# Short adapter cord: C14 plug to Schuko socket

## Who needs it and why
People who run appliances with household plugs from a UPS or rack power strip that has only C13 outlets.

## What it mates with
- **C13 outlet**, through an IEC 60320 C14 plug face: recess 24.25 x 16.3 mm, 17 mm deep; blades 2 x 4 mm, 14 mm apart and 12 mm high; earth blade 4 mm off their line and 3 mm longer.
- **Household plug**, through a CEE 7/3 socket face: well 39 mm across and 17.5 mm deep; pins 4.8 x 19 mm at 19 mm centres; side guides 33 mm apart with 5.4 mm notches; the plug's earth strips are 32 mm apart.
- **Europlug** with 4 mm pins, sleeved for 10 mm, body 35.3 mm wide.

## Electrical targets
- 10 A at 250 V, continuous; terminals rise 45 K at most.
- 3 mm or more between the poles and from each to earth.
- Earth connects first and parts last at both ends.
- A single probe pushed into one socket hole with 20 N must not reach live metal.

## Handling targets
- A household plug goes in with 80 N or less and comes out with 54 N or less.
- Swapped by hand, without tools. Users cannot open either end.
- A 60 N pull moves the cord 2 mm at most in either end. If it does tear out, the earth conductor goes last.
- The cord must not kink where it leaves either end.

## Size and mass
- Socket end: within 65 mm across and 110 mm long.
- Plug end: within 34 x 24 mm, so that neighbouring outlets stay usable, and 75 mm long.
- At least 180 mm of free cord; 420 mm overall at most.
- 160 g or less, as it may hang from the outlet.

## Environment and volume
- Indoors, dry, IP20.
- 100,000 a year.

# The design

**What the loads ask for**

The two faces are fixed, so my freedom lies behind them. Three cases will shape the design: a 60 N pull on the cord, a 20 N probe in one hole, and a plug pushed in hard. Ten amps continuous asks for generous metal. I aim for under 3 A/mm² in every live and neutral terminal.

Neither end may be opened. I could weld hard half-shells round each end, but each would then need a separate cord clamp and bend sleeve. Soft PVC moulded over the wiring does all three jobs and fuses to a PVC-sheathed cord. I choose that, and buy H05VV-F 3G1.0 cord, 6.5 mm across. It is the only bought part.

**Keeping melt out of the socket**

Soft PVC cannot hold springs and a moving safety part, and its melt would fill them. So the socket needs a hard, closed shell inside. I allow 20 MPa of melt pressure. On a 48 mm lid that is π × 24² × 20 = 36 kN, far too much for a hollow box. I therefore stack well floor, contact carrier and rear cap without a gap, so that the load runs through ring, frame and ribs into the mould's core. All three are PBT with 30 % glass.

Length is tight. Well, shutter and contacts take 50 mm, the crimps and cores run to 71, and the bend sleeve ends at 99. A 20 mm finger grip behind the crimps would make 119 mm, over the limit. So I flatten the body to 25 mm over the end of the contact box and the crimps.

**Two pins open it, one does not**

A turning disc could cover both holes, but one probe on its ramp turns it just as two pins do. I prefer a PA6 bar, 27.5 mm long, that slides 6 mm on a central keel. One probe rocks it instead. After 3.7 degrees its end drops in front of a 0.6 mm lug and cannot slide; a plug up to 3 degrees askew still opens it.

The spring has 0.35 mm wire, 4 mm outside diameter and 10 coils: 70,000 × 0.35⁴ / (8 × 3.65³ × 10) = 0.27 N/mm. Compressed by 3 mm shut and 9 mm open, it gives 0.8 and 2.4 N. At a friction of 0.4, pins on 50 degree ramps need at most 2.4 / (tan(50° − 21.8°) − 0.4) = 18 N. At 45 degrees the same sum gives about 85 N, so 50 it is. On a bar 5.5 mm tall, though, the round end of a 4.8 mm pin would first meet the ramp's top edge, at about 38 degrees, and stick there at a friction above 0.34. So I make the bar 6.5 mm tall: its ramp then reaches 2.31 mm from the hole's centre, past 2 × sin 50° + 0.75 = 2.28 mm, and even a Europlug's 4 mm pin at the edge of its hole lands on the slope. Opening is still to be tested.

**Contacts that grip without jamming**

Each pole gets a U of 0.6 mm phosphor bronze, 7 mm wide, with a 2 mm throat about 13 mm under the floor. That is past a Europlug's sleeves. A 4.8 mm pin spreads each leaf by 1.4 mm. With EI = 110,000 × 7 × 0.6³/12 = 13,900 N·mm², a 15.8 mm arm and a 10.6 mm base that bends with it, the leaf presses with about 7.4 N. The root sees 7.4 × 15.8 / 0.42 = 280 MPa, and about 350 if the pin leans to the edge of its hole. Brass would work too near its limit there.

The leaves' mouths flare at 30 degrees. At a friction of 0.7, each newton of spread costs 2.1 N of push; at 45 degrees it would cost 5.7.

For earth, one nickel-plated brass strap carries both side clips, so there is one earth crimp. The clips stand 29 mm apart and open to 32, with about 6 N each. They are 4 mm wide in the well and 7 mm at the root.

**The plug end**

Blades set straight into soft PVC would lean. I mould a PA6 carrier round three brass pins, each held by a 5 mm shoulder. Folded sheet would make a blade, but a 3.2 mm wire has 8.04 mm² against the blade's 8, so heading gives a solid blade, a shoulder and a seamless crimp barrel in one piece. The barrel's 4.3 mm² carries 10 A at 2.3 A/mm²; the contact's tail, 4.2 mm², at 2.4.

The PVC body has a shroud 30.5 x 21.5 mm and a flat grip 26 mm wide and 15 thick. The earth blade is 3 mm longer than the others.

**Holding the cord**

The sheath is fused in for 24 mm at the plug and 28 at the socket. At the plug, 60 N over π × 6.5 × 24 mm is 0.12 MPa. The earth core is bowed at both ends so that it comes taut last. Slotted sleeves spread the bending.

**Making 100,000 a year**

- Contacts and strap come off progressive dies: one thickness each, and open hooks that the crimp rolls shut. The contacts are tin-plated.
- Pins are cold-formed from wire and nickel-plated.
- Well, cap, carrier and shutter are injection moulded in two-plate tools. They need draft and no undercuts, so the well's clip channels open to the rear.
- The pin carrier is moulded round its pins.
- The spring is coiled from stainless wire, with closed ends.
- Both bodies are insert moulded, parted along the cord, with their sleeve slots open along the pull.

**Order of assembly**

1. Cut and strip the cord.
2. Drop contacts and strap into the cap; their open hooks pass through its floor.
3. Press on the carrier, whose posts clamp the terminals and plug the holes.
4. Lay in shutter and spring, set the well over them and weld it ultrasonically to the cap. Try the shutter.
5. Crimp the three cores and mould the socket body.
6. Mould the pin carrier round the pins, crimp the other core ends and mould the plug body.
7. Test continuity, polarity, earth path and high-voltage withstand.

**Check against the brief**

- *Mating faces:* met. The recess has its nominal size at half depth, because of draft. The well is 39 mm at the floor and 39.4 near the mouth. Chamfered notches admit the Europlug.
- *10 A, 45 K rise:* to be tested. The 0.6 mm contact strip carries 10 / (7 × 0.6) = 2.4 A/mm² in its tail. But the crimp hook joins that tail over only 4 mm, and 10 / (4 × 0.6) = 4.2 A/mm² misses my aim of 3, unless the hook's pressed tip carries a share. The hook must be over 5.6 mm long, on a longer tail.
- *3 mm insulation distance:* met at nominal size only, by 0.1 mm or less. The strap's base is 7 mm wide and its bed 7.3. If the pin leans to the edge of its hole and the strap lies to one side, 9.5 − 2.75 − 3.65 = 3.1 mm is left. A 7.6 mm base in an 8.3 mm bed would leave only 2.6. In the plug, the pins' 5 mm shoulders leave √(7² + 4²) − 5 = 3.06 mm to earth. Moulding tolerances can use up both margins, so they must be added up, and shoulders and strap narrowed if less than 3 mm is left.
- *Earth first and last:* met at the plug, by 3 mm. At the socket I estimate about 4 mm, to be tested.
- *One probe at 20 N:* the lug blocks the bar by its full 0.6 mm at nominal size. To be tested with swollen nylon and at the moulding limits.
- *Plug in, 80 N:* missed on paper, at the earth clips. With dry tin, at a friction of 0.7, four leaves on their flares and two clips need up to 4 × 7.4 × 2.1 + 2 × 6 × 0.7 = 71 N. Contacts of 0.7 mm strip would press with 12 N a leaf and need 4 × 12 × 2.1 = 101 N before the clips' drag, which is why theirs is 0.6 mm. But the clips open earlier, on leads at 50 degrees, where each newton of spread costs 11.4 N: up to 2 × 6 × 11.4 = 137 N. Their leads must be steeper; at 30 degrees they would need 25 N. 71 N is still close to the limit, so the push must be measured, and the lighter grip must pass the 45 K test.
- *Plug out, 54 N:* four leaves and two clips give (4 × 7.4 + 2 × 6) × 0.7 = 29 N. To be tested.
- *Swap by hand, closed ends:* met; friction alone holds both connections, and both bodies are moulded shut.
- *60 N, 2 mm; earth last:* to be tested. In the plug the live and neutral cores come taut after an estimated 0.3 mm of slip and the earth after 0.8, so the bond must do better than 2 mm to spare the crimps.
- *No kinking:* to be tested by flexing.
- *Socket end:* met, 57.5 mm of 65 over its two side ribs and 99 of 110 long.
- *Plug end:* met, 30.5 x 21.5 mm of 34 x 24, and 66 of 75 long.
- *Cord:* met, 209 mm free (at least 180) and about 374 overall (at most 420).
- *Mass:* missed, 173 g against 160. The insert's thick walls, there for the melt, cost the difference. The socket body must shed at least 13 g of PVC, first where it is 5 mm thick round the well; how is to be worked out.
- *Indoors, IP20:* met; the socket's pin holes are 5.5 mm wide and its clip channels 5.6, too narrow for the 12.5 mm probe. Water needs no gasket here.
- *Volume:* the tooling above suits it, but cycle times and cavities are to be worked out.

The model that follows doesn't have this lighter socket body yet, nor the steeper clip leads and longer crimp hooks. They must be made before release.

design.py (build123d, millimetres) builds the pieces and their assembly, and ends with product, the parts list, where each made piece names the folder of its shop programs. Its other words: bodies: what moves as one, the first standing still; joins: how the copies of a body hold; joints: a tree, each at 0 in the pose drawn; stops: copies that meet at the end of a range; springs: their two ends; order: each copy with the way it comes from, and how far; show: about six seconds of the product at work; stands: false if it is held, hung or bolted down; set: formed after fitting; limbs: a latch, tab or flap that bends as part of its piece; yearly: how many are made in a year; spec: the ratings, loads, sizes and flows of such a product; turn: leaves its place by turning; tools: tool points with their payload.

FILE: design.py
"""Adapter cord, IEC 60320 C14 plug to CEE 7/3 socket, 10 A 250 V. Both ends are built from z = 0 at the mouth, downward."""
from math import asin, atan, cos, degrees, hypot, pi, radians, sin, sqrt, tan

from build123d import *


draft, deep_draft = 0.6, 1  # degrees
slope = tan(radians(draft))
wall, thin_wall, root_r = 1.5, 1.2, 0.5

cord_d, span, straight, sag = 6.5, 91, 111, 51
mouth_z = straight + sag + cord_d / 2
core_d, core_circle, bare = 2.3, 1.4, 0.5
wire_d, crimp_l = 1.05, 4  # a crimp closes the 1.0 mm2 of loose strands to 0.87
sheath_in_socket, sheath_in_plug = -71, -42

# Socket face, CEE 7/3
well_d, well_depth, hole_d, hole_pitch = 39, 17.5, 5.5, 19
flats, notch_w, clip_w, clip_gap = 33, 5.4, 4, 29
mating_pin_d, mating_earth = 4.8, 32  # CEE 7/4 plug
notch_chamfer, flat_lead = 1, 0.7  # the notches' corners clear the ends of an EN 50075 Europlug, and the flats lead in
rim_r, rim_z, mouth_r, flat_top = 21, -1, 22.3, -1.7

# Socket body
socket_outline = [(26.25, 0), (26.25, -33), (24.2, -53), (18.3, -61.5), (10, -70.5), (8.9, -98.3), (0, -98.8)]
socket_blends = [60, 3, 40, 9, 1.5]
grip_y, grip_round, lip_round, rib_round = 12.5, 1.5, 0.6, 0.8
grip_outline = [(30, -39), (grip_y, -43.5), (grip_y, -63.5), (9.3, -71.5), (20, -77)]
grip_blends = [4, 3, 1.5]
rib_w, rib_front, rib_rear = 15.5, (28.85, -6.5), (24.6, -38.5)
panel_w, panel_h, panel_z, panel_depth = 30.5, 8, -53, 0.6
ridges, ridge_w, ridge_h = [(-46.5, 30.5), (-59.6, 21), (-61.9, 20)], 1.4, 0.4
slot_w, slot_z, slot_pitch, slot_floors = 2.4, -77.2, 5.6, [8.6, 5.2, 5.2, 5.2]
spine_w, side_web = 2.6, 1.2

# Shutter and its spring
shutter_w, shutter_h, shutter_front, shutter_rear = 27.5, 6.5, -2.85, 3.3
ramp_angle, ramp_land, crest_x, hub_w, hub_h, hub_crest_x = 50, 0.35, hole_pitch / 2, 7, 7.25, 0.5
keel_w, keel_z, keel_front, keel_rear, keel_play = 2.4, -1.1, -7, 6.3, 0.15
rock_room, head_room, travel, play, side_play = 1.5, 1.15, 6, 0.2, 0.8
rock = round(degrees(asin(2 * rock_room / shutter_w)), 1)
spring_d, spring_wire, spring_fitted, spring_free, spring_coils = 4, 0.35, 14, 17, 10
spring_y, spring_bed, spring_slot, seat_rise = shutter_front + wall, 2.8, spring_d + 0.6, 0.4
pocket_w, pocket_l, pocket_x, pocket_y, pocket_h = 8.5, 1.6, 8.2, 1.2, 2.4

# Well, carrier and cap are stacked without a gap, and are walled for 20 MPa of melt when the body is moulded on
frame_h, plate_t, lid_t, seam_l = rock_room + shutter_h + head_room, 2.5, 3.2, 1.8
under_floor = -well_depth - thin_wall
plate_z = under_floor - frame_h
lid_z = plate_z - plate_t
shutter_z = plate_z + rock_room
spring_z = shutter_z + spring_bed + spring_d / 2

# Well, behind its face
collar_r, collar_out, collar_top, collar_z = 21.6, 24, -16.5, lid_z - seam_l
channel_w, channel_in, channel_out, channel_z, housing_t = 5.6, 14.2, 21.3, -2.7, 2

# Contact carrier
plate_r, ring_t, frame_t, rib_t, gap_w, key_y = collar_r - play, 1.8, 2.4, 2, 9.6, 19.8
window_w, window_l, window_rise, lock_size, lock_play, bed_h, peg_grip = 5.4, 9.6, 0.6, (2.2, 2, 0.6), 0.3, 1.05, 0.06

# Contacts and earth strap. The throat lies 13 under the floor: past a Europlug's sleeves, and 3.5 up the shank of a CEE 7/4 pin
contact_sheet, strap_sheet, contact_r, neck_r, strap_r = 0.6, 0.7, 1.4, 2.1, 1  # strips and inner bend radii; the contact's neck is bent along the grain
leaf_w, tip_w, taper_from, taper_to = 7, 4.6, 5, 15.5
fork_y, fork_rise, leaf_rise, throat_gap, flare_l, flare_angle, flare_room = 5.3, 4, 15.8, 2, 2.5, 30, 2.4
arm_y, knee_z, knee_angle, lead_l, lead_angle = 17.3, -11, 35, 5.6, 50
root_w, root_z, bay_x, bay_l, bed_w = 7, -19.5, -0.9, 8.6, 7.3  # the strap is wider behind the floor, and has a bay for its tail
contact_tail_w, strap_tail_w = 7, 3.6  # the contacts' tails carry the load, the strap's only a fault's current
contact_hook, strap_hook, contact_reach, strap_reach, contact_drop = 4.5, 4.7, 6.2, 0.65, 9.5
contact_z = plate_z - flare_room - leaf_rise
strap_z = lid_z - strap_sheet / 2
strap_drop = contact_drop + strap_z - contact_z

# Rear cap
box_w, box_l, box_r, box_floor, cell_l, cell_z = 44.8, 19, 4, 3.6, 12.2, contact_z - contact_sheet / 2
box_z, gate_y = cell_z - box_floor, collar_out - 0.2  # a flat on the rim keeps the gate's stub clear of the welding nest
cells = [(-19.5, -5.8), (-3.9, 3.9), (5.8, 19.5)]  # from and to in x
gusset_t, gusset_h, gussets = 2.4, 5, [(-17.5, 13), (-12.3, 17), (-3.8, 20), (0.8, 20), (5.5, 19.5), (12.3, 17), (17.5, 13)]  # x and reach in y
blade_w, comb_l, blades = 18.6, 4.5, [(-12.3, -62, 8.4), (-3.8, -67.5, 5.4), (5.5, -67, 5.4), (12.3, -62, 8.4)]  # x, end in z and fork's width

# Plug face, IEC 60320 C14
recess_w, recess_h, recess_depth, recess_key, recess_r, lead_in = 24.25, 16.3, 17, 4.6, 2.5, 0.7
pin_w, pin_t, pin_pitch, earth_offset, pin_l, earth_l = 4, 2, 14, 4, 12, 15
pin_places = [(-pin_pitch / 2, -earth_offset / 2), (pin_pitch / 2, -earth_offset / 2), (0, earth_offset / 2)]

# Plug body
shroud_w, shroud_h, shroud_l, shroud_key, shroud_r = 30.5, 21.5, 21.5, 6.6, 5.5
handle_w, handle_end_w, handle_z = 26, 25, -45.5
handle_h = 15
sleeve_d, sleeve_end_d, sleeve_z = 14.2, 11.6, -66
cut_w, cut_z, cut_pitch, cut_past, cut_floor, cut_count = 1.7, -48.5, 3.5, 0.8, 4.5, 5

# Pins and their carrier, behind the face
bridge_w, bridge_h, bridge_t, flange_w, flange_h, fin_t, fin_l = 19.5, 11, 3.3, 23, 13, 1.5, 9
cheek_x, cheek_h, cheek_l, prong_h, prong_l = 10.6, 8.2, 22.5, 3.6, 20
point_d, point_l, shoulder_d, shoulder_z, shoulder_l = 0.8, 2, 5, -1.3, 0.9
barrel_d, barrel_bore, bell, lug_z = 2.9, 1.7, 0.25, -9.5


def prism(plane, outline, height, taper=draft):
    """A drafted extrusion of an outline from a plane; a negative taper widens it."""
    return Solid.extrude_taper(plane * outline.face(), plane.z_dir * height, taper)


def round_prism(radius, start, end, taper=slope):
    """A drafted cylinder that has this radius at its start."""
    length = abs(end - start)
    return Solid.make_cone(radius, radius - taper * length, length, Plane((0, 0, start), x_dir=(1, 0, 0), z_dir=(0, 0, end - start)))


def rect(width, height, x=0, y=0):
    return Face.make_rect(width, height).moved(Pos(x, y))


def slot(length, width, x=0, y=0):
    with BuildSketch() as outline, Locations((x, y)):
        SlotOverall(length, width)
    return outline.sketch


def level(z):
    return Plane.XY.offset(z)


def both_sides(shape):
    return [shape, shape.rotate(Axis.Z, 180)]


def step(point, length, angle):
    """The point that lies a length further on, at an angle from upright."""
    return point[0] + length * sin(radians(angle)), point[1] + length * cos(radians(angle))


def symmetric(half):
    return [(-y, z) for y, z in reversed(half)] + half


def corner_y(gap, lean, flare, radius, sheet):
    """Where a mid-line's corner lies, for two strips that lean together, leave a gap and flare again."""
    lean, flare = radians(lean), radians(flare)
    return (gap + sheet) / 2 - (radius + sheet / 2) * (tan((lean + flare) / 2) * sin(lean) + cos(lean) - 1)


# Mid-lines of the two springs, as (y, z)
leaf_lean = degrees(atan((fork_y - (throat_gap + contact_sheet) / 2) / (leaf_rise - fork_rise)))
throat = (corner_y(throat_gap, leaf_lean, flare_angle, contact_r, contact_sheet), leaf_rise)
contact_line = symmetric([(fork_y, 0), (fork_y, fork_rise), throat, step(throat, flare_l, flare_angle)])
apex_y = corner_y(clip_gap, knee_angle, lead_angle, strap_r, strap_sheet)
knee = (arm_y, knee_z - strap_z)
apex = step(knee, (arm_y - apex_y) / sin(radians(knee_angle)), -knee_angle)
strap_line = symmetric([(arm_y, 0), knee, apex, step(apex, lead_l, lead_angle)])
root_line = symmetric([(arm_y, 0), (arm_y, root_z - strap_z)])

# Live, neutral and earth: each terminal's place in the socket, and its tail's width, reach, drop, bend radius, hook radius, hook length and strip
live, neutral, earth = range(3)
terminal_places = [Pos(hole_pitch / 2, 0, contact_z), Pos(-hole_pitch / 2, 0, contact_z) * Rot(Z=180), Pos(0, 0, strap_z)]
tails = [*2 * [(contact_tail_w, contact_reach, contact_drop, neck_r, contact_r, contact_hook, contact_sheet)],
         (strap_tail_w, strap_reach, strap_drop, strap_r, strap_r, strap_hook, strap_sheet)]


def bent_strip(plane, line, width, radius, sheet):
    with BuildPart() as strip:
        with BuildSketch(plane):
            with BuildLine():
                FilletPolyline(line, radius=radius + sheet / 2)
            trace(line_width=sheet)
        extrude(amount=width / 2, both=True)
    return strip.part


def hook_angle(pole):
    *_, hook_r, hook_l, sheet = tails[pole]
    return degrees(hook_l / (hook_r + sheet / 2))


def crimp_mouth(pole, radius=wire_d / 2):
    """Where the conductor enters a terminal's crimp."""
    tail_w, reach, drop, *_, sheet = tails[pole]
    return Vector(reach + sheet / 2 + radius, tail_w / 2, -drop)


def bare_tail(tail_w, reach, drop, radius, sheet):
    return bent_strip(Plane.XZ, [(-wall, 0), (reach, 0), (reach, -drop)], tail_w, radius, sheet)


def tail(pole, crimped=True):
    """It ends in an open hook, which the crimp rolls round the conductor until its tip is pressed home on the tail."""
    tail_w, reach, drop, radius, hook_r, _, sheet = tails[pole]
    with BuildPart() as metal:
        add(bare_tail(tail_w, reach, drop, radius, sheet))
        with BuildSketch(Plane.XZ.offset(-tail_w / 2)), Locations((reach, crimp_l / 2 - drop)):
            Rectangle(sheet, crimp_l)
        bore_r, arc = (wire_d / 2, 360) if crimped else (hook_r, hook_angle(pole))  # the shut seam is not drawn
        revolve(axis=Axis(crimp_mouth(pole, bore_r), (0, 0, -1)), revolution_arc=arc)
    return metal.part


def make_contact(crimped=True):
    with BuildPart() as contact:
        add(bent_strip(Plane.YZ, contact_line, leaf_w, contact_r, contact_sheet))
        with BuildSketch(Plane.XZ):  # the leaves taper, which spreads their stress
            Polygon(*symmetric([(leaf_w / 2, -contact_sheet), (leaf_w / 2, taper_from), (tip_w / 2, taper_to), (tip_w / 2, 2 * leaf_rise)]), align=None)
        extrude(amount=cell_l, both=True, mode=Mode.INTERSECT)
        add(tail(live, crimped))
    return contact.part


def make_earth_strap(crimped=True):
    with BuildPart() as strap:
        add([bent_strip(Plane.YZ, strap_line, clip_w, strap_r, strap_sheet), bent_strip(Plane.YZ, root_line, root_w, strap_r, strap_sheet)])
        with Locations((bay_x + root_w / 2, 0)):
            Box(root_w, bay_l, 2 * strap_sheet, mode=Mode.SUBTRACT)
        add(tail(earth, crimped))
    return strap.part


def shutter_pockets():
    """They keep the wall even under the ramps."""
    return [prism(Plane.XY, rect(pocket_w, pocket_l, side * pocket_x, pocket_y), pocket_h) for side in (1, -1)]


def keel(width, front, rear, bottom, top):
    """A fin along y with a round underside."""
    with BuildPart() as fin:
        with BuildSketch(Plane.XZ.offset(-front)):
            with Locations((0, bottom + width / 2)):
                Circle(width / 2)
                Rectangle(width, top - bottom - width / 2, align=(Align.CENTER, Align.MIN))
        extrude(amount=front - rear)
    return fin.part


def shutter_slopes(x, z):
    """The top falls away to both sides from here, so that the raised side clears the well's floor until the other is locked."""
    return [Plane((side * x, 0, z), z_dir=(side * tan(radians(rock + 2)), 0, 1)) for side in (1, -1)]


def make_shutter():
    """It slides and rocks on a long keel, which keeps it from slewing and from tipping backward."""
    depth, middle = shutter_rear - shutter_front, (shutter_rear + shutter_front) / 2
    with BuildPart() as hub:
        add(prism(Plane.XY, rect(hub_w, depth, y=middle), hub_h))
        for plane in shutter_slopes(hub_crest_x, hub_h):
            split(bisect_by=plane, keep=Keep.BOTTOM)
    with BuildPart() as shutter:
        add(prism(Plane.XY, rect(shutter_w, depth, y=middle), shutter_h))
        split(bisect_by=Plane((0, shutter_front, ramp_land), z_dir=(0, -sin(radians(ramp_angle)), cos(radians(ramp_angle)))), keep=Keep.BOTTOM)
        for plane in shutter_slopes(crest_x, shutter_h):
            split(bisect_by=plane, keep=Keep.BOTTOM)
        add(hub.part)
        add(keel(keel_w, keel_front, keel_rear, keel_z - keel_w / 2, 0))
        add(prism(level(spring_bed), rect(spring_slot, depth, y=spring_y + depth / 2), hub_h, -draft), mode=Mode.SUBTRACT)
        add(shutter_pockets(), mode=Mode.SUBTRACT)
    return shutter.part


def make_spring():
    with BuildPart() as spring:
        with BuildSketch():
            Circle(spring_d / 2)
            Circle(spring_d / 2 - spring_wire, mode=Mode.SUBTRACT)
        extrude(amount=spring_fitted)
    return spring.part


def tail_hole(pole, grip=0):
    """It lets the open hook through the cap's floor and tapers from the lid down; the tail then lies in one corner."""
    tail_w, reach, _, _, hook_r, _, sheet = tails[pole]
    width = (hook_r + sheet) * (1 - cos(radians(min(hook_angle(pole), 180)))) + 0.1
    length = tail_w + hook_r + sheet + 0.1
    outline = rect(width + grip, length + grip, reach + (width - sheet) / 2, (length - tail_w) / 2)
    return prism(level(box_z - terminal_places[pole].position.Z), outline, lid_z - box_z, -draft)


def post(pole):
    """It bears on a tail's bend, backs its cell's wall, and plugs the rest of the tail's hole."""
    tail_w, reach, _, radius, _, _, sheet = tails[pole]
    floor = level(cell_z - terminal_places[pole].position.Z)
    with BuildPart() as plug:
        add(tail_hole(pole, peg_grip))
        if pole != earth:  # a web holds the contact's neck down against a plug's pull
            add(prism(floor, rect(reach - leaf_w / 2, 2 * thin_wall, x=(reach + leaf_w / 2) / 2 + 0.3), lid_z - cell_z, -draft))
        with BuildSketch(Plane.XZ.offset(-tail_w / 2)):
            with Locations((reach + sheet / 2, sheet / 2)):
                RectangleRounded(20, 40, radius + sheet, align=(Align.MAX, Align.MAX))
        extrude(amount=2 * tail_w, mode=Mode.SUBTRACT)
    return terminal_places[pole] * plug.part


def keel_groove():
    """Its walls stand above the keel's middle. z = 0 is the floor under the shutter."""
    return keel(keel_w + 2 * keel_play, keel_front - play, spring_y + spring_fitted, rock_room + keel_z - keel_w / 2, frame_h)


def carrier_windows():
    """They leave room for the contacts' mouths, which spread and rise."""
    return both_sides(prism(level(window_rise), rect(window_w, window_l, x=hole_pitch / 2), -plate_t - window_rise, -draft))


def make_contact_carrier():
    """z = 0 is the floor under the shutter. Ring, frame and ribs reach up to the well's floor."""
    stop_y, seat_y = shutter_rear + travel, spring_y + spring_fitted
    room_w, room_l, room_y = shutter_w + 2 * side_play, stop_y - shutter_front, (stop_y + shutter_front) / 2
    with BuildPart() as carrier:
        add([round_prism(plate_r, 0, frame_h), round_prism(plate_r, 0, -plate_t)])
        add(round_prism(plate_r - ring_t, 0, frame_h, -slope), mode=Mode.SUBTRACT)
        add(both_sides(prism(Plane.XY, rect(rib_t, 2 * (plate_r - ring_t), x=(gap_w + rib_t) / 2 - play), frame_h)))
        # The shutter's frame, with the spring's seat
        add(prism(Plane.XY, rect(room_w + 2 * frame_t, room_l + 2 * frame_t, y=room_y), frame_h))
        add(prism(Plane.XY, rect(spring_slot + 2 * thin_wall, channel_in, y=channel_in / 2 + 0.1), frame_h))
        add(prism(Plane.XY, rect(room_w, room_l, y=room_y), frame_h, -draft), mode=Mode.SUBTRACT)
        add(prism(level(rock_room + spring_bed + seat_rise), rect(spring_slot, seat_y, y=seat_y / 2), frame_h, -draft), mode=Mode.SUBTRACT)
        # The keel's bed and groove
        add(prism(Plane.XY, rect(keel_w + 2 * wall, seat_y - keel_front + wall, y=(seat_y + keel_front - wall) / 2), bed_h))
        add(keel_groove(), mode=Mode.SUBTRACT)
        # Rocked by more than 3.7 degrees, the shutter catches on one of these lugs
        with Locations((0, shutter_rear + lock_play)), GridLocations(room_w - lock_size[0] + 0.2, 0, 2, 1):
            Box(*lock_size, align=(Align.CENTER, Align.MIN, Align.MIN))
        add(carrier_windows(), mode=Mode.SUBTRACT)
        # Gaps for the earth clips and the well's keys
        for height in (frame_h, -plate_t):
            add(both_sides(prism(Plane.XY, rect(gap_w, 10, y=channel_in + 5), height, -draft)), mode=Mode.SUBTRACT)
        add([Pos(0, 0, -plate_z) * post(pole) for pole in (live, neutral, earth)])
    return carrier.part


def well_outside():
    with BuildPart() as well:
        add(round_prism(collar_out, collar_z, collar_top))
        add(round_prism(rim_r, rim_z, under_floor, -tan(radians(deep_draft))))
        housing = rect(channel_w + 2 * housing_t, 2 * (channel_out + housing_t))  # closed housings behind the earth clips
        add(prism(level(collar_top), housing, channel_z + thin_wall - collar_top))
    return well.part


def well_recess():
    """The room for the plug: a bore between two notched flats."""
    with BuildSketch() as outline:
        add(rect(5, 10, x=flats / 2 + 2.5, y=notch_w / 2 + 5))
        chamfer(outline.vertices().group_by(Axis.X)[0].sort_by(Axis.Y)[0], notch_chamfer)
    with BuildPart() as lugs:
        add(prism(level(-well_depth), outline.sketch, well_depth + flat_top))
        split(bisect_by=Plane((flats / 2 + flat_lead, 0, flat_top), z_dir=(-1, 0, 0.5)), keep=Keep.BOTTOM)
        mirror(about=Plane.XZ)
    with BuildPart() as recess:
        add(round_prism(well_d / 2, -well_depth, 0, -slope))
        add(both_sides(lugs.part), mode=Mode.SUBTRACT)
    return recess.part


def collar_bore(end):
    return round_prism(collar_r + slope * (under_floor - collar_z), collar_z, end)


def well_rear():
    """The seat of carrier and cap, and the two clip channels, which open to the rear."""
    channel = rect(channel_w, channel_out - channel_in, y=(channel_out + channel_in) / 2)
    with BuildPart() as rear:
        add([collar_bore(under_floor), *both_sides(prism(level(under_floor), channel, channel_z - under_floor))])
        for side in (1, -1):  # keys that line the carrier up with the pin holes
            key = rect(wall, 3, x=side * ((gap_w - wall) / 2 - 0.05), y=key_y + 1.5)
            add(both_sides(prism(level(under_floor), key, -frame_h - thin_wall)), mode=Mode.SUBTRACT)
    return rear.part


def make_well():
    with BuildPart() as well:
        add(well_outside())
        add([well_recess(), well_rear()], mode=Mode.SUBTRACT)
        with Locations((0, 0, -well_depth)), GridLocations(hole_pitch, 0, 2, 1):
            CounterSinkHole(hole_d / 2, hole_d / 2 + 0.25, 2 * wall, 90)
    return well.part


def cap_outside():
    """A lid with a box for the contacts. Its ribs core the grip's PVC out, and leave the crimping tools a way in along y."""
    back = level(lid_z - lid_t)
    with BuildSketch() as outline:
        RectangleRounded(box_w, box_l, box_r)
    with BuildPart() as cap:
        add([collar_bore(lid_z), round_prism(collar_out, collar_z, lid_z - lid_t)])
        add(prism(back, outline.sketch, box_z - back.origin.Z))
        fillet(cap.faces().filter_by(Plane.XY).sort_by(Axis.Z)[1].inner_wires().edges(), root_r)
        add([prism(back, rect(gusset_t, 2 * reach, x), -gusset_h) for x, reach in gussets])
        for x, end_z, comb_w in blades:  # they part the crimps, and their forked ends keep the cores in the middle of the PVC
            add(prism(back, rect(gusset_t, blade_w, x), end_z - back.origin.Z))
            add(prism(level(end_z + comb_l), rect(2 * gusset_t, comb_w, x), -comb_l, -draft), mode=Mode.SUBTRACT)
    return cap.part


def cap_rooms():
    """Three cells, the strap's bed, and the tails' holes with an edge rounded to their bends."""
    with BuildPart() as rooms:
        for start, end in cells:
            with BuildSketch(mode=Mode.PRIVATE) as outline, Locations(((start + end) / 2, 0)):
                RectangleRounded(end - start, cell_l, root_r)
            add(prism(level(cell_z), outline.sketch, lid_z - cell_z, -draft))
        add(prism(level(lid_z), rect(bed_w, 2 * (arm_y + strap_sheet)), -strap_sheet, 0))
        add([place * tail_hole(pole) for pole, place in enumerate(terminal_places)])
        add([place * bare_tail(contact_tail_w, contact_reach, box_floor, neck_r, contact_sheet) for place in terminal_places[:earth]])
    return rooms.part


def make_rear_cap():
    with BuildPart() as cap:
        add(cap_outside())
        add(cap_rooms(), mode=Mode.SUBTRACT)
        split(bisect_by=Plane((0, gate_y, collar_z), z_dir=(0, 1, -slope)), keep=Keep.BOTTOM)
    return cap.part


def sleeve_slots(outline, floor_r):
    """Pockets in both halves of a sleeve, down to a round floor. The outline is drawn in x and z."""
    with BuildPart() as pockets:
        add(prism(Plane.XZ.offset(side_web / 2), outline, 12, -1.5))
        mirror(about=Plane.XZ)
        Cylinder(floor_r, 200, mode=Mode.SUBTRACT)
    return pockets.part

def socket_outside():
    with BuildPart() as body:
        with BuildSketch(Plane.XZ):
            with BuildLine():
                FilletPolyline(socket_outline, radius=socket_blends)
                Polyline(socket_outline[-1], (0, 0), socket_outline[0])
            make_face()
        revolve(axis=Axis.Z)
        fillet(body.edges().sort_by(Axis.Z)[-1], lip_round)
        # The flattened grip
        with BuildSketch(Plane.YZ):
            with BuildLine():
                FilletPolyline(grip_outline, radius=grip_blends)
                Line(grip_outline[0], grip_outline[-1])
            make_face()
            mirror(about=Plane.YZ)
        extrude(amount=30, both=True, mode=Mode.SUBTRACT)
        fillet(body.edges(Select.NEW).filter_by(GeomType.LINE, reverse=True), grip_round)
        # Wedge ribs over the earth clips, which run out into the cup
        (front_y, front_z), (rear_y, rear_z) = rib_front, rib_rear
        crests = [Plane((0, side * front_y, front_z), z_dir=(0, side * (front_z - rear_z), rear_y - front_y)) for side in (-1, 1)]
        for crest in crests:
            split(bisect_by=crest, keep=Keep.BOTTOM)
        with BuildPart(mode=Mode.PRIVATE) as rib:
            add(prism(Plane.XZ.offset(front_y), rect(rib_w, front_z - rear_z, y=(front_z + rear_z) / 2), -7, -2))
            split(bisect_by=crests[0], keep=Keep.BOTTOM)
            fillet(rib.faces().sort_by(Axis.Y)[0].edges().sort_by(Axis.Z)[1:], rib_round)
        add(both_sides(rib.part))
        # Label panel, grip ridges and the sleeve's slots
        face = Plane.XZ.offset(grip_y)
        add(both_sides(prism(face.offset(-panel_depth), rect(panel_w, panel_h, y=panel_z), 1, -10)), mode=Mode.SUBTRACT)
        for z, length in ridges:
            add(both_sides(prism(face, slot(length, ridge_w, y=z), ridge_h, 30)))
        for row, floor_r in enumerate(slot_floors):
            z = slot_z - row * slot_pitch
            outlines = [rect(12, slot_w, x * (6 + spine_w / 2), z) for x in (1, -1)] if row else [rect(24, slot_w, y=z)]
            add([sleeve_slots(outline, floor_r) for outline in outlines], mode=Mode.SUBTRACT)
    return body.part


def sheath_end(z):
    return Solid.make_cylinder(cord_d / 2, z + straight, level(-straight))

def socket_mouth():
    return Solid.make_cone(rim_r, mouth_r, -rim_z, level(rim_z))


def socket_insert():
    """The shut envelope of well and cap, with tails, cores and sheath, as they lie in the mould."""
    wiring = [part for pole, place in enumerate(terminal_places) for part in (place * tail(pole), socket_lead(pole))]
    return [well_outside(), cap_outside(), *wiring, sheath_end(sheath_in_socket)]


def make_socket_body():
    with BuildPart() as body:
        add(socket_outside())
        for room in (socket_mouth(), *socket_insert()):
            add(room, mode=Mode.SUBTRACT)
    return body.part


def pin_profile(length):
    """As (r, z), from the point to the open barrel; z = 0 is the recess's floor."""
    corner_r, bore_r, crimp_z = hypot(pin_w, pin_t) / 2 + 0.01, barrel_bore / 2, lug_z + crimp_l
    blade = [(0, length), (point_d / 2, length), (corner_r, length - point_l), (corner_r, shoulder_z)]
    shoulder = [(shoulder_d / 2, shoulder_z), (shoulder_d / 2, shoulder_z - shoulder_l), (barrel_d / 2, shoulder_z - shoulder_l)]
    return [*blade, *shoulder, (barrel_d / 2, lug_z), (bore_r + bell, lug_z), (bore_r, lug_z + bell), (bore_r, crimp_z), (0, crimp_z)]


def make_pin(length=pin_l, crimped=True):
    """A blade that is pointed all round, a shoulder, and a seamless barrel that the crimp closes to a hexagon."""
    with BuildPart() as pin:
        with BuildSketch(Plane.XZ):
            Polygon(*pin_profile(length), align=None)
        revolve(axis=Axis.Z)
        with BuildSketch(level(shoulder_z)):
            Circle(shoulder_d)
            Rectangle(pin_t, pin_w, mode=Mode.SUBTRACT)
        extrude(amount=length - shoulder_z, mode=Mode.SUBTRACT)
        if crimped:
            split(bisect_by=level(lug_z + crimp_l))
            area = pi / 4 * (barrel_d**2 - barrel_bore**2 + wire_d**2)
            with BuildSketch(level(lug_z)):
                RegularPolygon(sqrt(area / (1.5 * sqrt(3))), 6)
                Circle(wire_d / 2, mode=Mode.SUBTRACT)
            extrude(amount=crimp_l)
    return pin.part


def make_earth_pin(crimped=True):
    return make_pin(earth_l, crimped)


def placed_pins(crimped=True):
    return [Pos(place) * make_pin(length, crimped) for place, length in zip(pin_places, (pin_l, pin_l, earth_l))]


def pin_carrier_outside():
    """z = 0 is the recess's floor. The PVC closes in front of its flange and round its fins."""
    back, fin_h = level(-bridge_t), bridge_h - 1
    with BuildPart() as carrier:
        extrude(keyed(bridge_w, bridge_h, 3, 2), amount=thin_wall, dir=(0, 0, -1))
        extrude(back * keyed(flange_w, flange_h, 2, 2), amount=bridge_t - thin_wall, dir=(0, 0, 1))
        for x in (pin_pitch / 4, -pin_pitch / 4):  # partitions between the barrels, which run on beside the earth core
            add(prism(back, rect(fin_t, fin_h, x), -fin_l))
            add(prism(back, rect(fin_t, prong_h, x, (fin_h - prong_h) / 2), -prong_l))
        add(both_sides(prism(back, rect(fin_t, cheek_h, cheek_x), -cheek_l)))  # cheeks that stiffen the grip and keep its PVC thin
    return carrier.part


def make_pin_carrier():
    """It is moulded round the pins' shoulders. The crimping tools come in along y, between its fins."""
    with BuildPart() as carrier:
        add(pin_carrier_outside())
        add(placed_pins(), mode=Mode.SUBTRACT)
    return carrier.part


def keyed(width, height, key, radius):
    """The C14 outline, with two cut corners on the earth's side."""
    x, y = width / 2, height / 2
    with BuildSketch() as outline:
        Polygon(*symmetric([(x - key, y), (x - slope * (y - key), y - key), (x, 0), (x - slope * y, -y)]), align=None)
        fillet(outline.vertices().group_by(Axis.Y)[0], radius)
        fillet(outline.vertices().filter_by_position(Axis.Y, 1, y), radius * 0.6)
    return outline.sketch


def plug_outside():
    def drafted_end(z):
        return [Plane((0, 0, z), z_dir=(0, side * 2 * slope, 1)) for side in (1, -1)]

    with BuildPart() as body:
        extrude(keyed(shroud_w, shroud_h, shroud_key, shroud_r), amount=-shroud_l - 0.1, dir=(0, 0, 1))
        fillet(body.edges().filter_by(Plane.XY), lip_round)
        for plane in drafted_end(-shroud_l):
            split(bisect_by=plane)
        for z, width in ((1 - shroud_l, handle_w), (handle_z, handle_end_w)):
            with BuildSketch(level(z)) as section:
                corner = width / 2 - slope * handle_h
                Polygon(*symmetric([(corner, handle_h / 2), (width / 2, 0), (corner, -handle_h / 2)]), align=None)
                fillet(section.vertices().filter_by(lambda v: abs(v.Y) > 1), 1.8)
        loft(ruled=True)
        fillet(body.edges().group_by(Axis.Z)[0], 1)
        for plane in drafted_end(handle_z):
            split(bisect_by=plane)
        with BuildSketch(Plane.XZ) as sleeve:
            Polygon((0, handle_z + 1), (sleeve_d / 2, handle_z + 1), (sleeve_end_d / 2, sleeve_z), (0, sleeve_z - 0.2), align=None)
            fillet(sleeve.vertices().sort_by(Axis.Y)[1], 0.8)
        revolve(axis=Axis.Z)
        for row in range(cut_count):
            outline = slot(12, cut_w, (-1) ** row * (cut_past - 6), cut_z - row * cut_pitch)
            add(sleeve_slots(outline, cut_floor), mode=Mode.SUBTRACT)
    return body.part


def plug_recess():
    """It has the standard's sizes at half depth."""
    with BuildPart() as recess:
        for z, grow in ((-recess_depth, -slope * recess_depth), (-lead_in, slope * recess_depth), (0, slope * recess_depth + 2 * lead_in)):
            with BuildSketch(level(z)):
                add(keyed(recess_w + grow, recess_h + grow, recess_key + 0.3 * grow, recess_r + grow / 2))
        loft(ruled=True)
    return recess.part


def plug_insert():
    """Carrier, pins, cores and sheath, as they lie in the mould."""
    floor = Pos(0, 0, -recess_depth)
    hard = [floor * part for part in (make_pin_carrier(), *placed_pins())]
    return [*hard, *[plug_lead(pole) for pole in (live, neutral, earth)], sheath_end(sheath_in_plug)]


def make_plug_body():
    with BuildPart() as body:
        add(plug_outside())
        for room in (plug_recess(), *plug_insert()):
            add(room, mode=Mode.SUBTRACT)
    return body.part


# Where each core lies in the sheath at the plug. The earth's is bowed at both ends, so that a pull reaches it last
core_places = [Vector(0, core_circle).rotate(Axis.Z, angle) for angle in (120, 240, 0)]
plug_bow, socket_bow = 2.2, 3.5
socket_place, plug_place = Pos(-span / 2, 0, mouth_z), Pos(span / 2, 0, mouth_z)


def lead(start, crimp, bow):
    """A core from the sheath's end to its crimp, where it is stripped."""
    end = crimp - (0, 0, bare)
    run = Vector(0, 0, end.Z - start.Z) / (3 if bow else 2.5)
    belly = [(start + end) / 2 + (0, bow * 8 / 3, 0)] if bow else []
    with BuildPart() as core:
        with BuildLine():
            Bezier(start, start + run, *belly, end - run, end)
        with BuildSketch(Plane(start)):
            Circle(core_d / 2)
        sweep()
        with BuildSketch(Plane(crimp + (0, 0, crimp_l))):
            Circle(wire_d / 2)
        extrude(amount=-crimp_l - bare - 0.2)
    return core.part


def plug_lead(pole):
    return lead(core_places[pole] + (0, 0, sheath_in_plug), Vector(*pin_places[pole], lug_z - recess_depth), plug_bow * (pole == earth))


def socket_lead(pole):
    start = Vector(-core_places[pole].X, core_places[pole].Y, sheath_in_socket)
    return lead(start, (terminal_places[pole] * Pos(crimp_mouth(pole))).position, socket_bow * (pole == earth))


def hanging(place, outer_d, inner_d=0):
    """A round length between the sheath's two ends, off the cord's middle by place."""
    x, y = span / 2 + place.X, place.Y
    with BuildPart() as length:
        with BuildLine(Plane.XZ.offset(-y)):
            Line((x, mouth_z + sheath_in_plug), (x, mouth_z - straight))
            EllipticalCenterArc((0, mouth_z - straight), x, sag + place.X, start_angle=180, arc_size=180)
            Line((-x, mouth_z - straight), (-x, mouth_z + sheath_in_socket))
        with BuildSketch(Plane((x, y, mouth_z + sheath_in_plug))):
            Circle(outer_d / 2)
            if inner_d:
                Circle(inner_d / 2, mode=Mode.SUBTRACT)
        sweep()
    return length.part


def make_sheath():
    return hanging(Vector(), cord_d, 2 * core_circle + core_d)  # the cores are twisted and the sheath fills their gaps


def make_core(pole):
    with BuildPart() as core:
        add([hanging(core_places[pole], core_d), plug_place * plug_lead(pole), socket_place * socket_lead(pole)])
    return core.part


if __name__ == "__main__":
    contact, pin = make_contact(), make_pin()
    plug_floor = plug_place * Pos(0, 0, -recess_depth)
    assembly = Compound(children=[
        socket_place * make_socket_body(),  # Socket body-1
        socket_place * make_well(),  # Well-1
        socket_place * make_rear_cap(),  # Rear cap-1
        socket_place * Pos(0, 0, plate_z) * make_contact_carrier(),  # Contact carrier-1
        socket_place * Pos(0, 0, shutter_z) * make_shutter(),  # Shutter-1
        socket_place * Pos(0, spring_y, spring_z) * Rot(X=-90) * make_spring(),  # Shutter spring-1
        *[socket_place * place * contact for place in terminal_places[:earth]],  # Contact
        socket_place * terminal_places[earth] * make_earth_strap(),  # Earth strap-1
        plug_place * make_plug_body(),  # Plug body-1
        plug_floor * make_pin_carrier(),  # Pin carrier-1
        *[plug_floor * Pos(place) * pin for place in pin_places[:earth]],  # Pin
        plug_floor * Pos(pin_places[earth]) * make_earth_pin(),  # Earth pin-1
        make_sheath(),  # Cord sheath-1
        make_core(live),  # Live core-1
        make_core(neutral),  # Neutral core-1
        make_core(earth),  # Earth core-1
    ])


def in_socket(x, y, z):
    return [x - span / 2, y, z + mouth_z]


def leaf(name, copy, place, side, line, spread):
    """One arm of a contact or of the strap, which bends outward until the gap has grown by spread."""
    root = socket_place * place * Pos(0, side * line[len(line) // 2][0], 0)  # arm and base bend all along, not at one root
    return {"name": name, "of": copy, "box": [[-4, min(side / 2, side * 25), contact_r + contact_sheet], [4, max(side / 2, side * 25), 35]], "at": list(root.position),
            "axis": list(root.x_axis.direction * -side), "range": [0, round(degrees(spread / 2 / line[-2][1]), 1)]}


sides = ((1, 1), (2, -1))
clips = [leaf(f"earth clip {n}", "Earth strap-1", terminal_places[earth], side, strap_line, mating_earth - clip_gap) for n, side in sides]
jaws = [leaf(f"contact {pole + 1} leaf {n}", f"Contact-{pole + 1}", terminal_places[pole], side, contact_line, mating_pin_d - throat_gap)
        for pole in (live, neutral) for n, side in sides]
cord = "mains cable H05VV-F 3G1.0, 300/500 V 10 A"
up, down = [0, 0, 1], [0, 0, -1]
cable, pins = ["Cord sheath-1", "Live core-1", "Neutral core-1", "Earth core-1"], ["Pin-1", "Pin-2", "Earth pin-1"]
terminals = ["Contact-1", "Contact-2", "Earth strap-1"]
product = {
    "name": "C14 to Schuko socket adapter cord",
    "yearly": 100000,
    "pieces": {
        "Socket body": {"folder": "socket_body", "material": "PVC", "finish": "#2b2d2d plastic"},  # plasticised PVC
        "Well": {"folder": "well", "material": "PBT-GF30 V0", "finish": "#202223 plastic"},
        "Rear cap": {"folder": "rear_cap", "material": "PBT-GF30 V0", "finish": "black plastic"},
        "Contact carrier": {"folder": "contact_carrier", "material": "PBT-GF30 V0", "finish": "black plastic"},
        "Shutter": {"folder": "shutter", "material": "PA6 V0", "finish": "#d22a0c plastic"},
        "Shutter spring": {"folder": "shutter_spring", "material": "stainless steel 304", "finish": "stainless steel"},
        "Contact": {"folder": "contact", "material": "phosphor bronze", "finish": "tin", "set": True},
        "Earth strap": {"folder": "earth_strap", "material": "brass C260", "finish": "nickel", "set": True},
        "Plug body": {"folder": "plug_body", "material": "PVC", "finish": "#2b2d2d plastic"},  # plasticised PVC
        "Pin carrier": {"folder": "pin_carrier", "material": "PA6 V0", "finish": "#202223 plastic"},
        "Pin": {"folder": "pin", "material": "brass C260", "finish": "nickel", "set": True},
        "Earth pin": {"folder": "earth_pin", "material": "brass C260", "finish": "nickel", "set": True},
        "Cord sheath": {"bought": cord, "material": "PVC", "finish": "#2b2d2d plastic", "grams": 5},
        "Live core": {"bought": cord, "material": "copper", "finish": "brown plastic", "grams": 4},
        "Neutral core": {"bought": cord, "material": "copper", "finish": "blue plastic", "grams": 4},
        "Earth core": {"bought": cord, "material": "copper", "finish": "#9fc020 plastic", "grams": 4},
    },
    "bodies": {"cord": ["Socket body-1"], "shutter": ["Shutter-1"]},  # the cord bends freely between its two ends
    "joins": [
        ["Rear cap-1", "Well-1", "weld"],  # ultrasonic, all round; the shear joint is drawn as it has melted
        ["Contact carrier-1", "Rear cap-1", "press"],  # the posts' ends, which pinch the tails and shut their holes
        *[["Socket body-1", copy, "overmould"] for copy in ("Well-1", "Rear cap-1", "Contact carrier-1", *terminals, *cable)],
        *[["Plug body-1", copy, "overmould"] for copy in ("Pin carrier-1", *pins, *cable)],
        *[["Pin carrier-1", copy, "overmould"] for copy in pins],
        *[[copy, "Live core-1", "crimp"] for copy in ("Pin-1", "Contact-1")],
        *[[copy, "Neutral core-1", "crimp"] for copy in ("Pin-2", "Contact-2")],
        *[[copy, "Earth core-1", "crimp"] for copy in ("Earth pin-1", "Earth strap-1")],
    ],
    "joints": [{"name": "shutter", "type": "turn-slide", "on": "cord", "moves": "shutter", "at": in_socket(0, 0, shutter_z + keel_z), "axis": [0, 1, 0],
                "range": {"slide": [0, travel], "turn": [-rock, rock]}}],
    "stops": [{"joint": joint, "at": end, "between": ["Shutter-1", "Contact carrier-1"]}
              for joint, ends in (("shutter.slide", (0, travel)), ("shutter.turn", (-rock, rock))) for end in ends],
    "limbs": clips + jaws,
    "springs": [{"copy": "Shutter spring-1", "from": ["shutter", in_socket(0, spring_y, spring_z)], "to": ["cord", in_socket(0, spring_y + spring_fitted, spring_z)]}],
    "order": [
        {"put": cable},
        {"group": "socket insert", "steps": [
            {"put": ["Rear cap-1"]},
            {"put": terminals, "from": up, "travel": 35},  # their open hooks pass the cap's floor
            {"put": ["Contact carrier-1"], "from": up, "travel": 55},
            {"put": ["Shutter-1"], "from": up, "travel": 30},
            {"put": ["Shutter spring-1"], "from": up, "travel": 30},
            {"put": ["Well-1"], "from": up, "travel": 35}]},
        {"put": ["@socket insert"], "from": up, "travel": 25},  # then the three hooks are crimped at one stroke
        {"put": ["Socket body-1"], "from": down, "travel": 100},  # moulded in place, not slid on
        {"group": "pin insert", "steps": [
            {"put": pins},
            {"put": ["Pin carrier-1"], "from": up, "travel": 45}]},  # moulded in place, not slid on
        {"put": ["@pin insert"], "from": up, "travel": 25},  # and likewise the three barrels
        {"put": ["Plug body-1"], "from": down, "travel": 50},  # moulded in place, not slid on
    ],
    "show": [
        {"move": {"shutter.turn": rock}, "seconds": 0.5},
        {"move": {"shutter.turn": 0}, "seconds": 0.5},
        {"move": {"shutter.slide": travel, **{limb["name"]: limb["range"][1] for limb in clips}}, "seconds": 1.5},
        {"move": {limb["name"]: limb["range"][1] for limb in jaws}, "seconds": 1},
        {"move": {limb["name"]: 0 for limb in jaws}, "seconds": 1},
        {"move": {"shutter.slide": 0, **{limb["name"]: 0 for limb in clips}}, "seconds": 1.5},
    ],
    "stands": False,
    "spec": {
        "volts": 250,
        "watts": 2500,  # passed on to the appliance; the cord itself loses about 1.5
        "ip": 20,
        "grams": 173,
        "live": {"Contact-1": 250, "Contact-2": 250},
        "loads": [{"on": "Cord sheath-1", "newtons": 60, "way": down, "at": in_socket(0, 0, -100)},
                  {"on": "Shutter-1", "newtons": 20, "way": down, "at": in_socket(hole_pitch / 2, 0, shutter_z + 4)},
                  {"on": "Well-1", "newtons": 100, "way": down, "at": in_socket(0, 0, -well_depth)},
                  {"on": "Earth pin-1", "newtons": 40, "way": down, "at": [span / 2, earth_offset / 2, mouth_z - recess_depth + earth_l]}],
        "mates": [["Plug body-1", "C14"], ["Well-1", "CEE 7/3"]],
        "swap": {"pull": down, "grip": "Plug body-1", "tools": False},  # no latch: the outlet's contacts hold it by friction
        "amps": {"Pin-1": 10, "Pin-2": 10, "Contact-1": 10, "Contact-2": 10},
    },
}
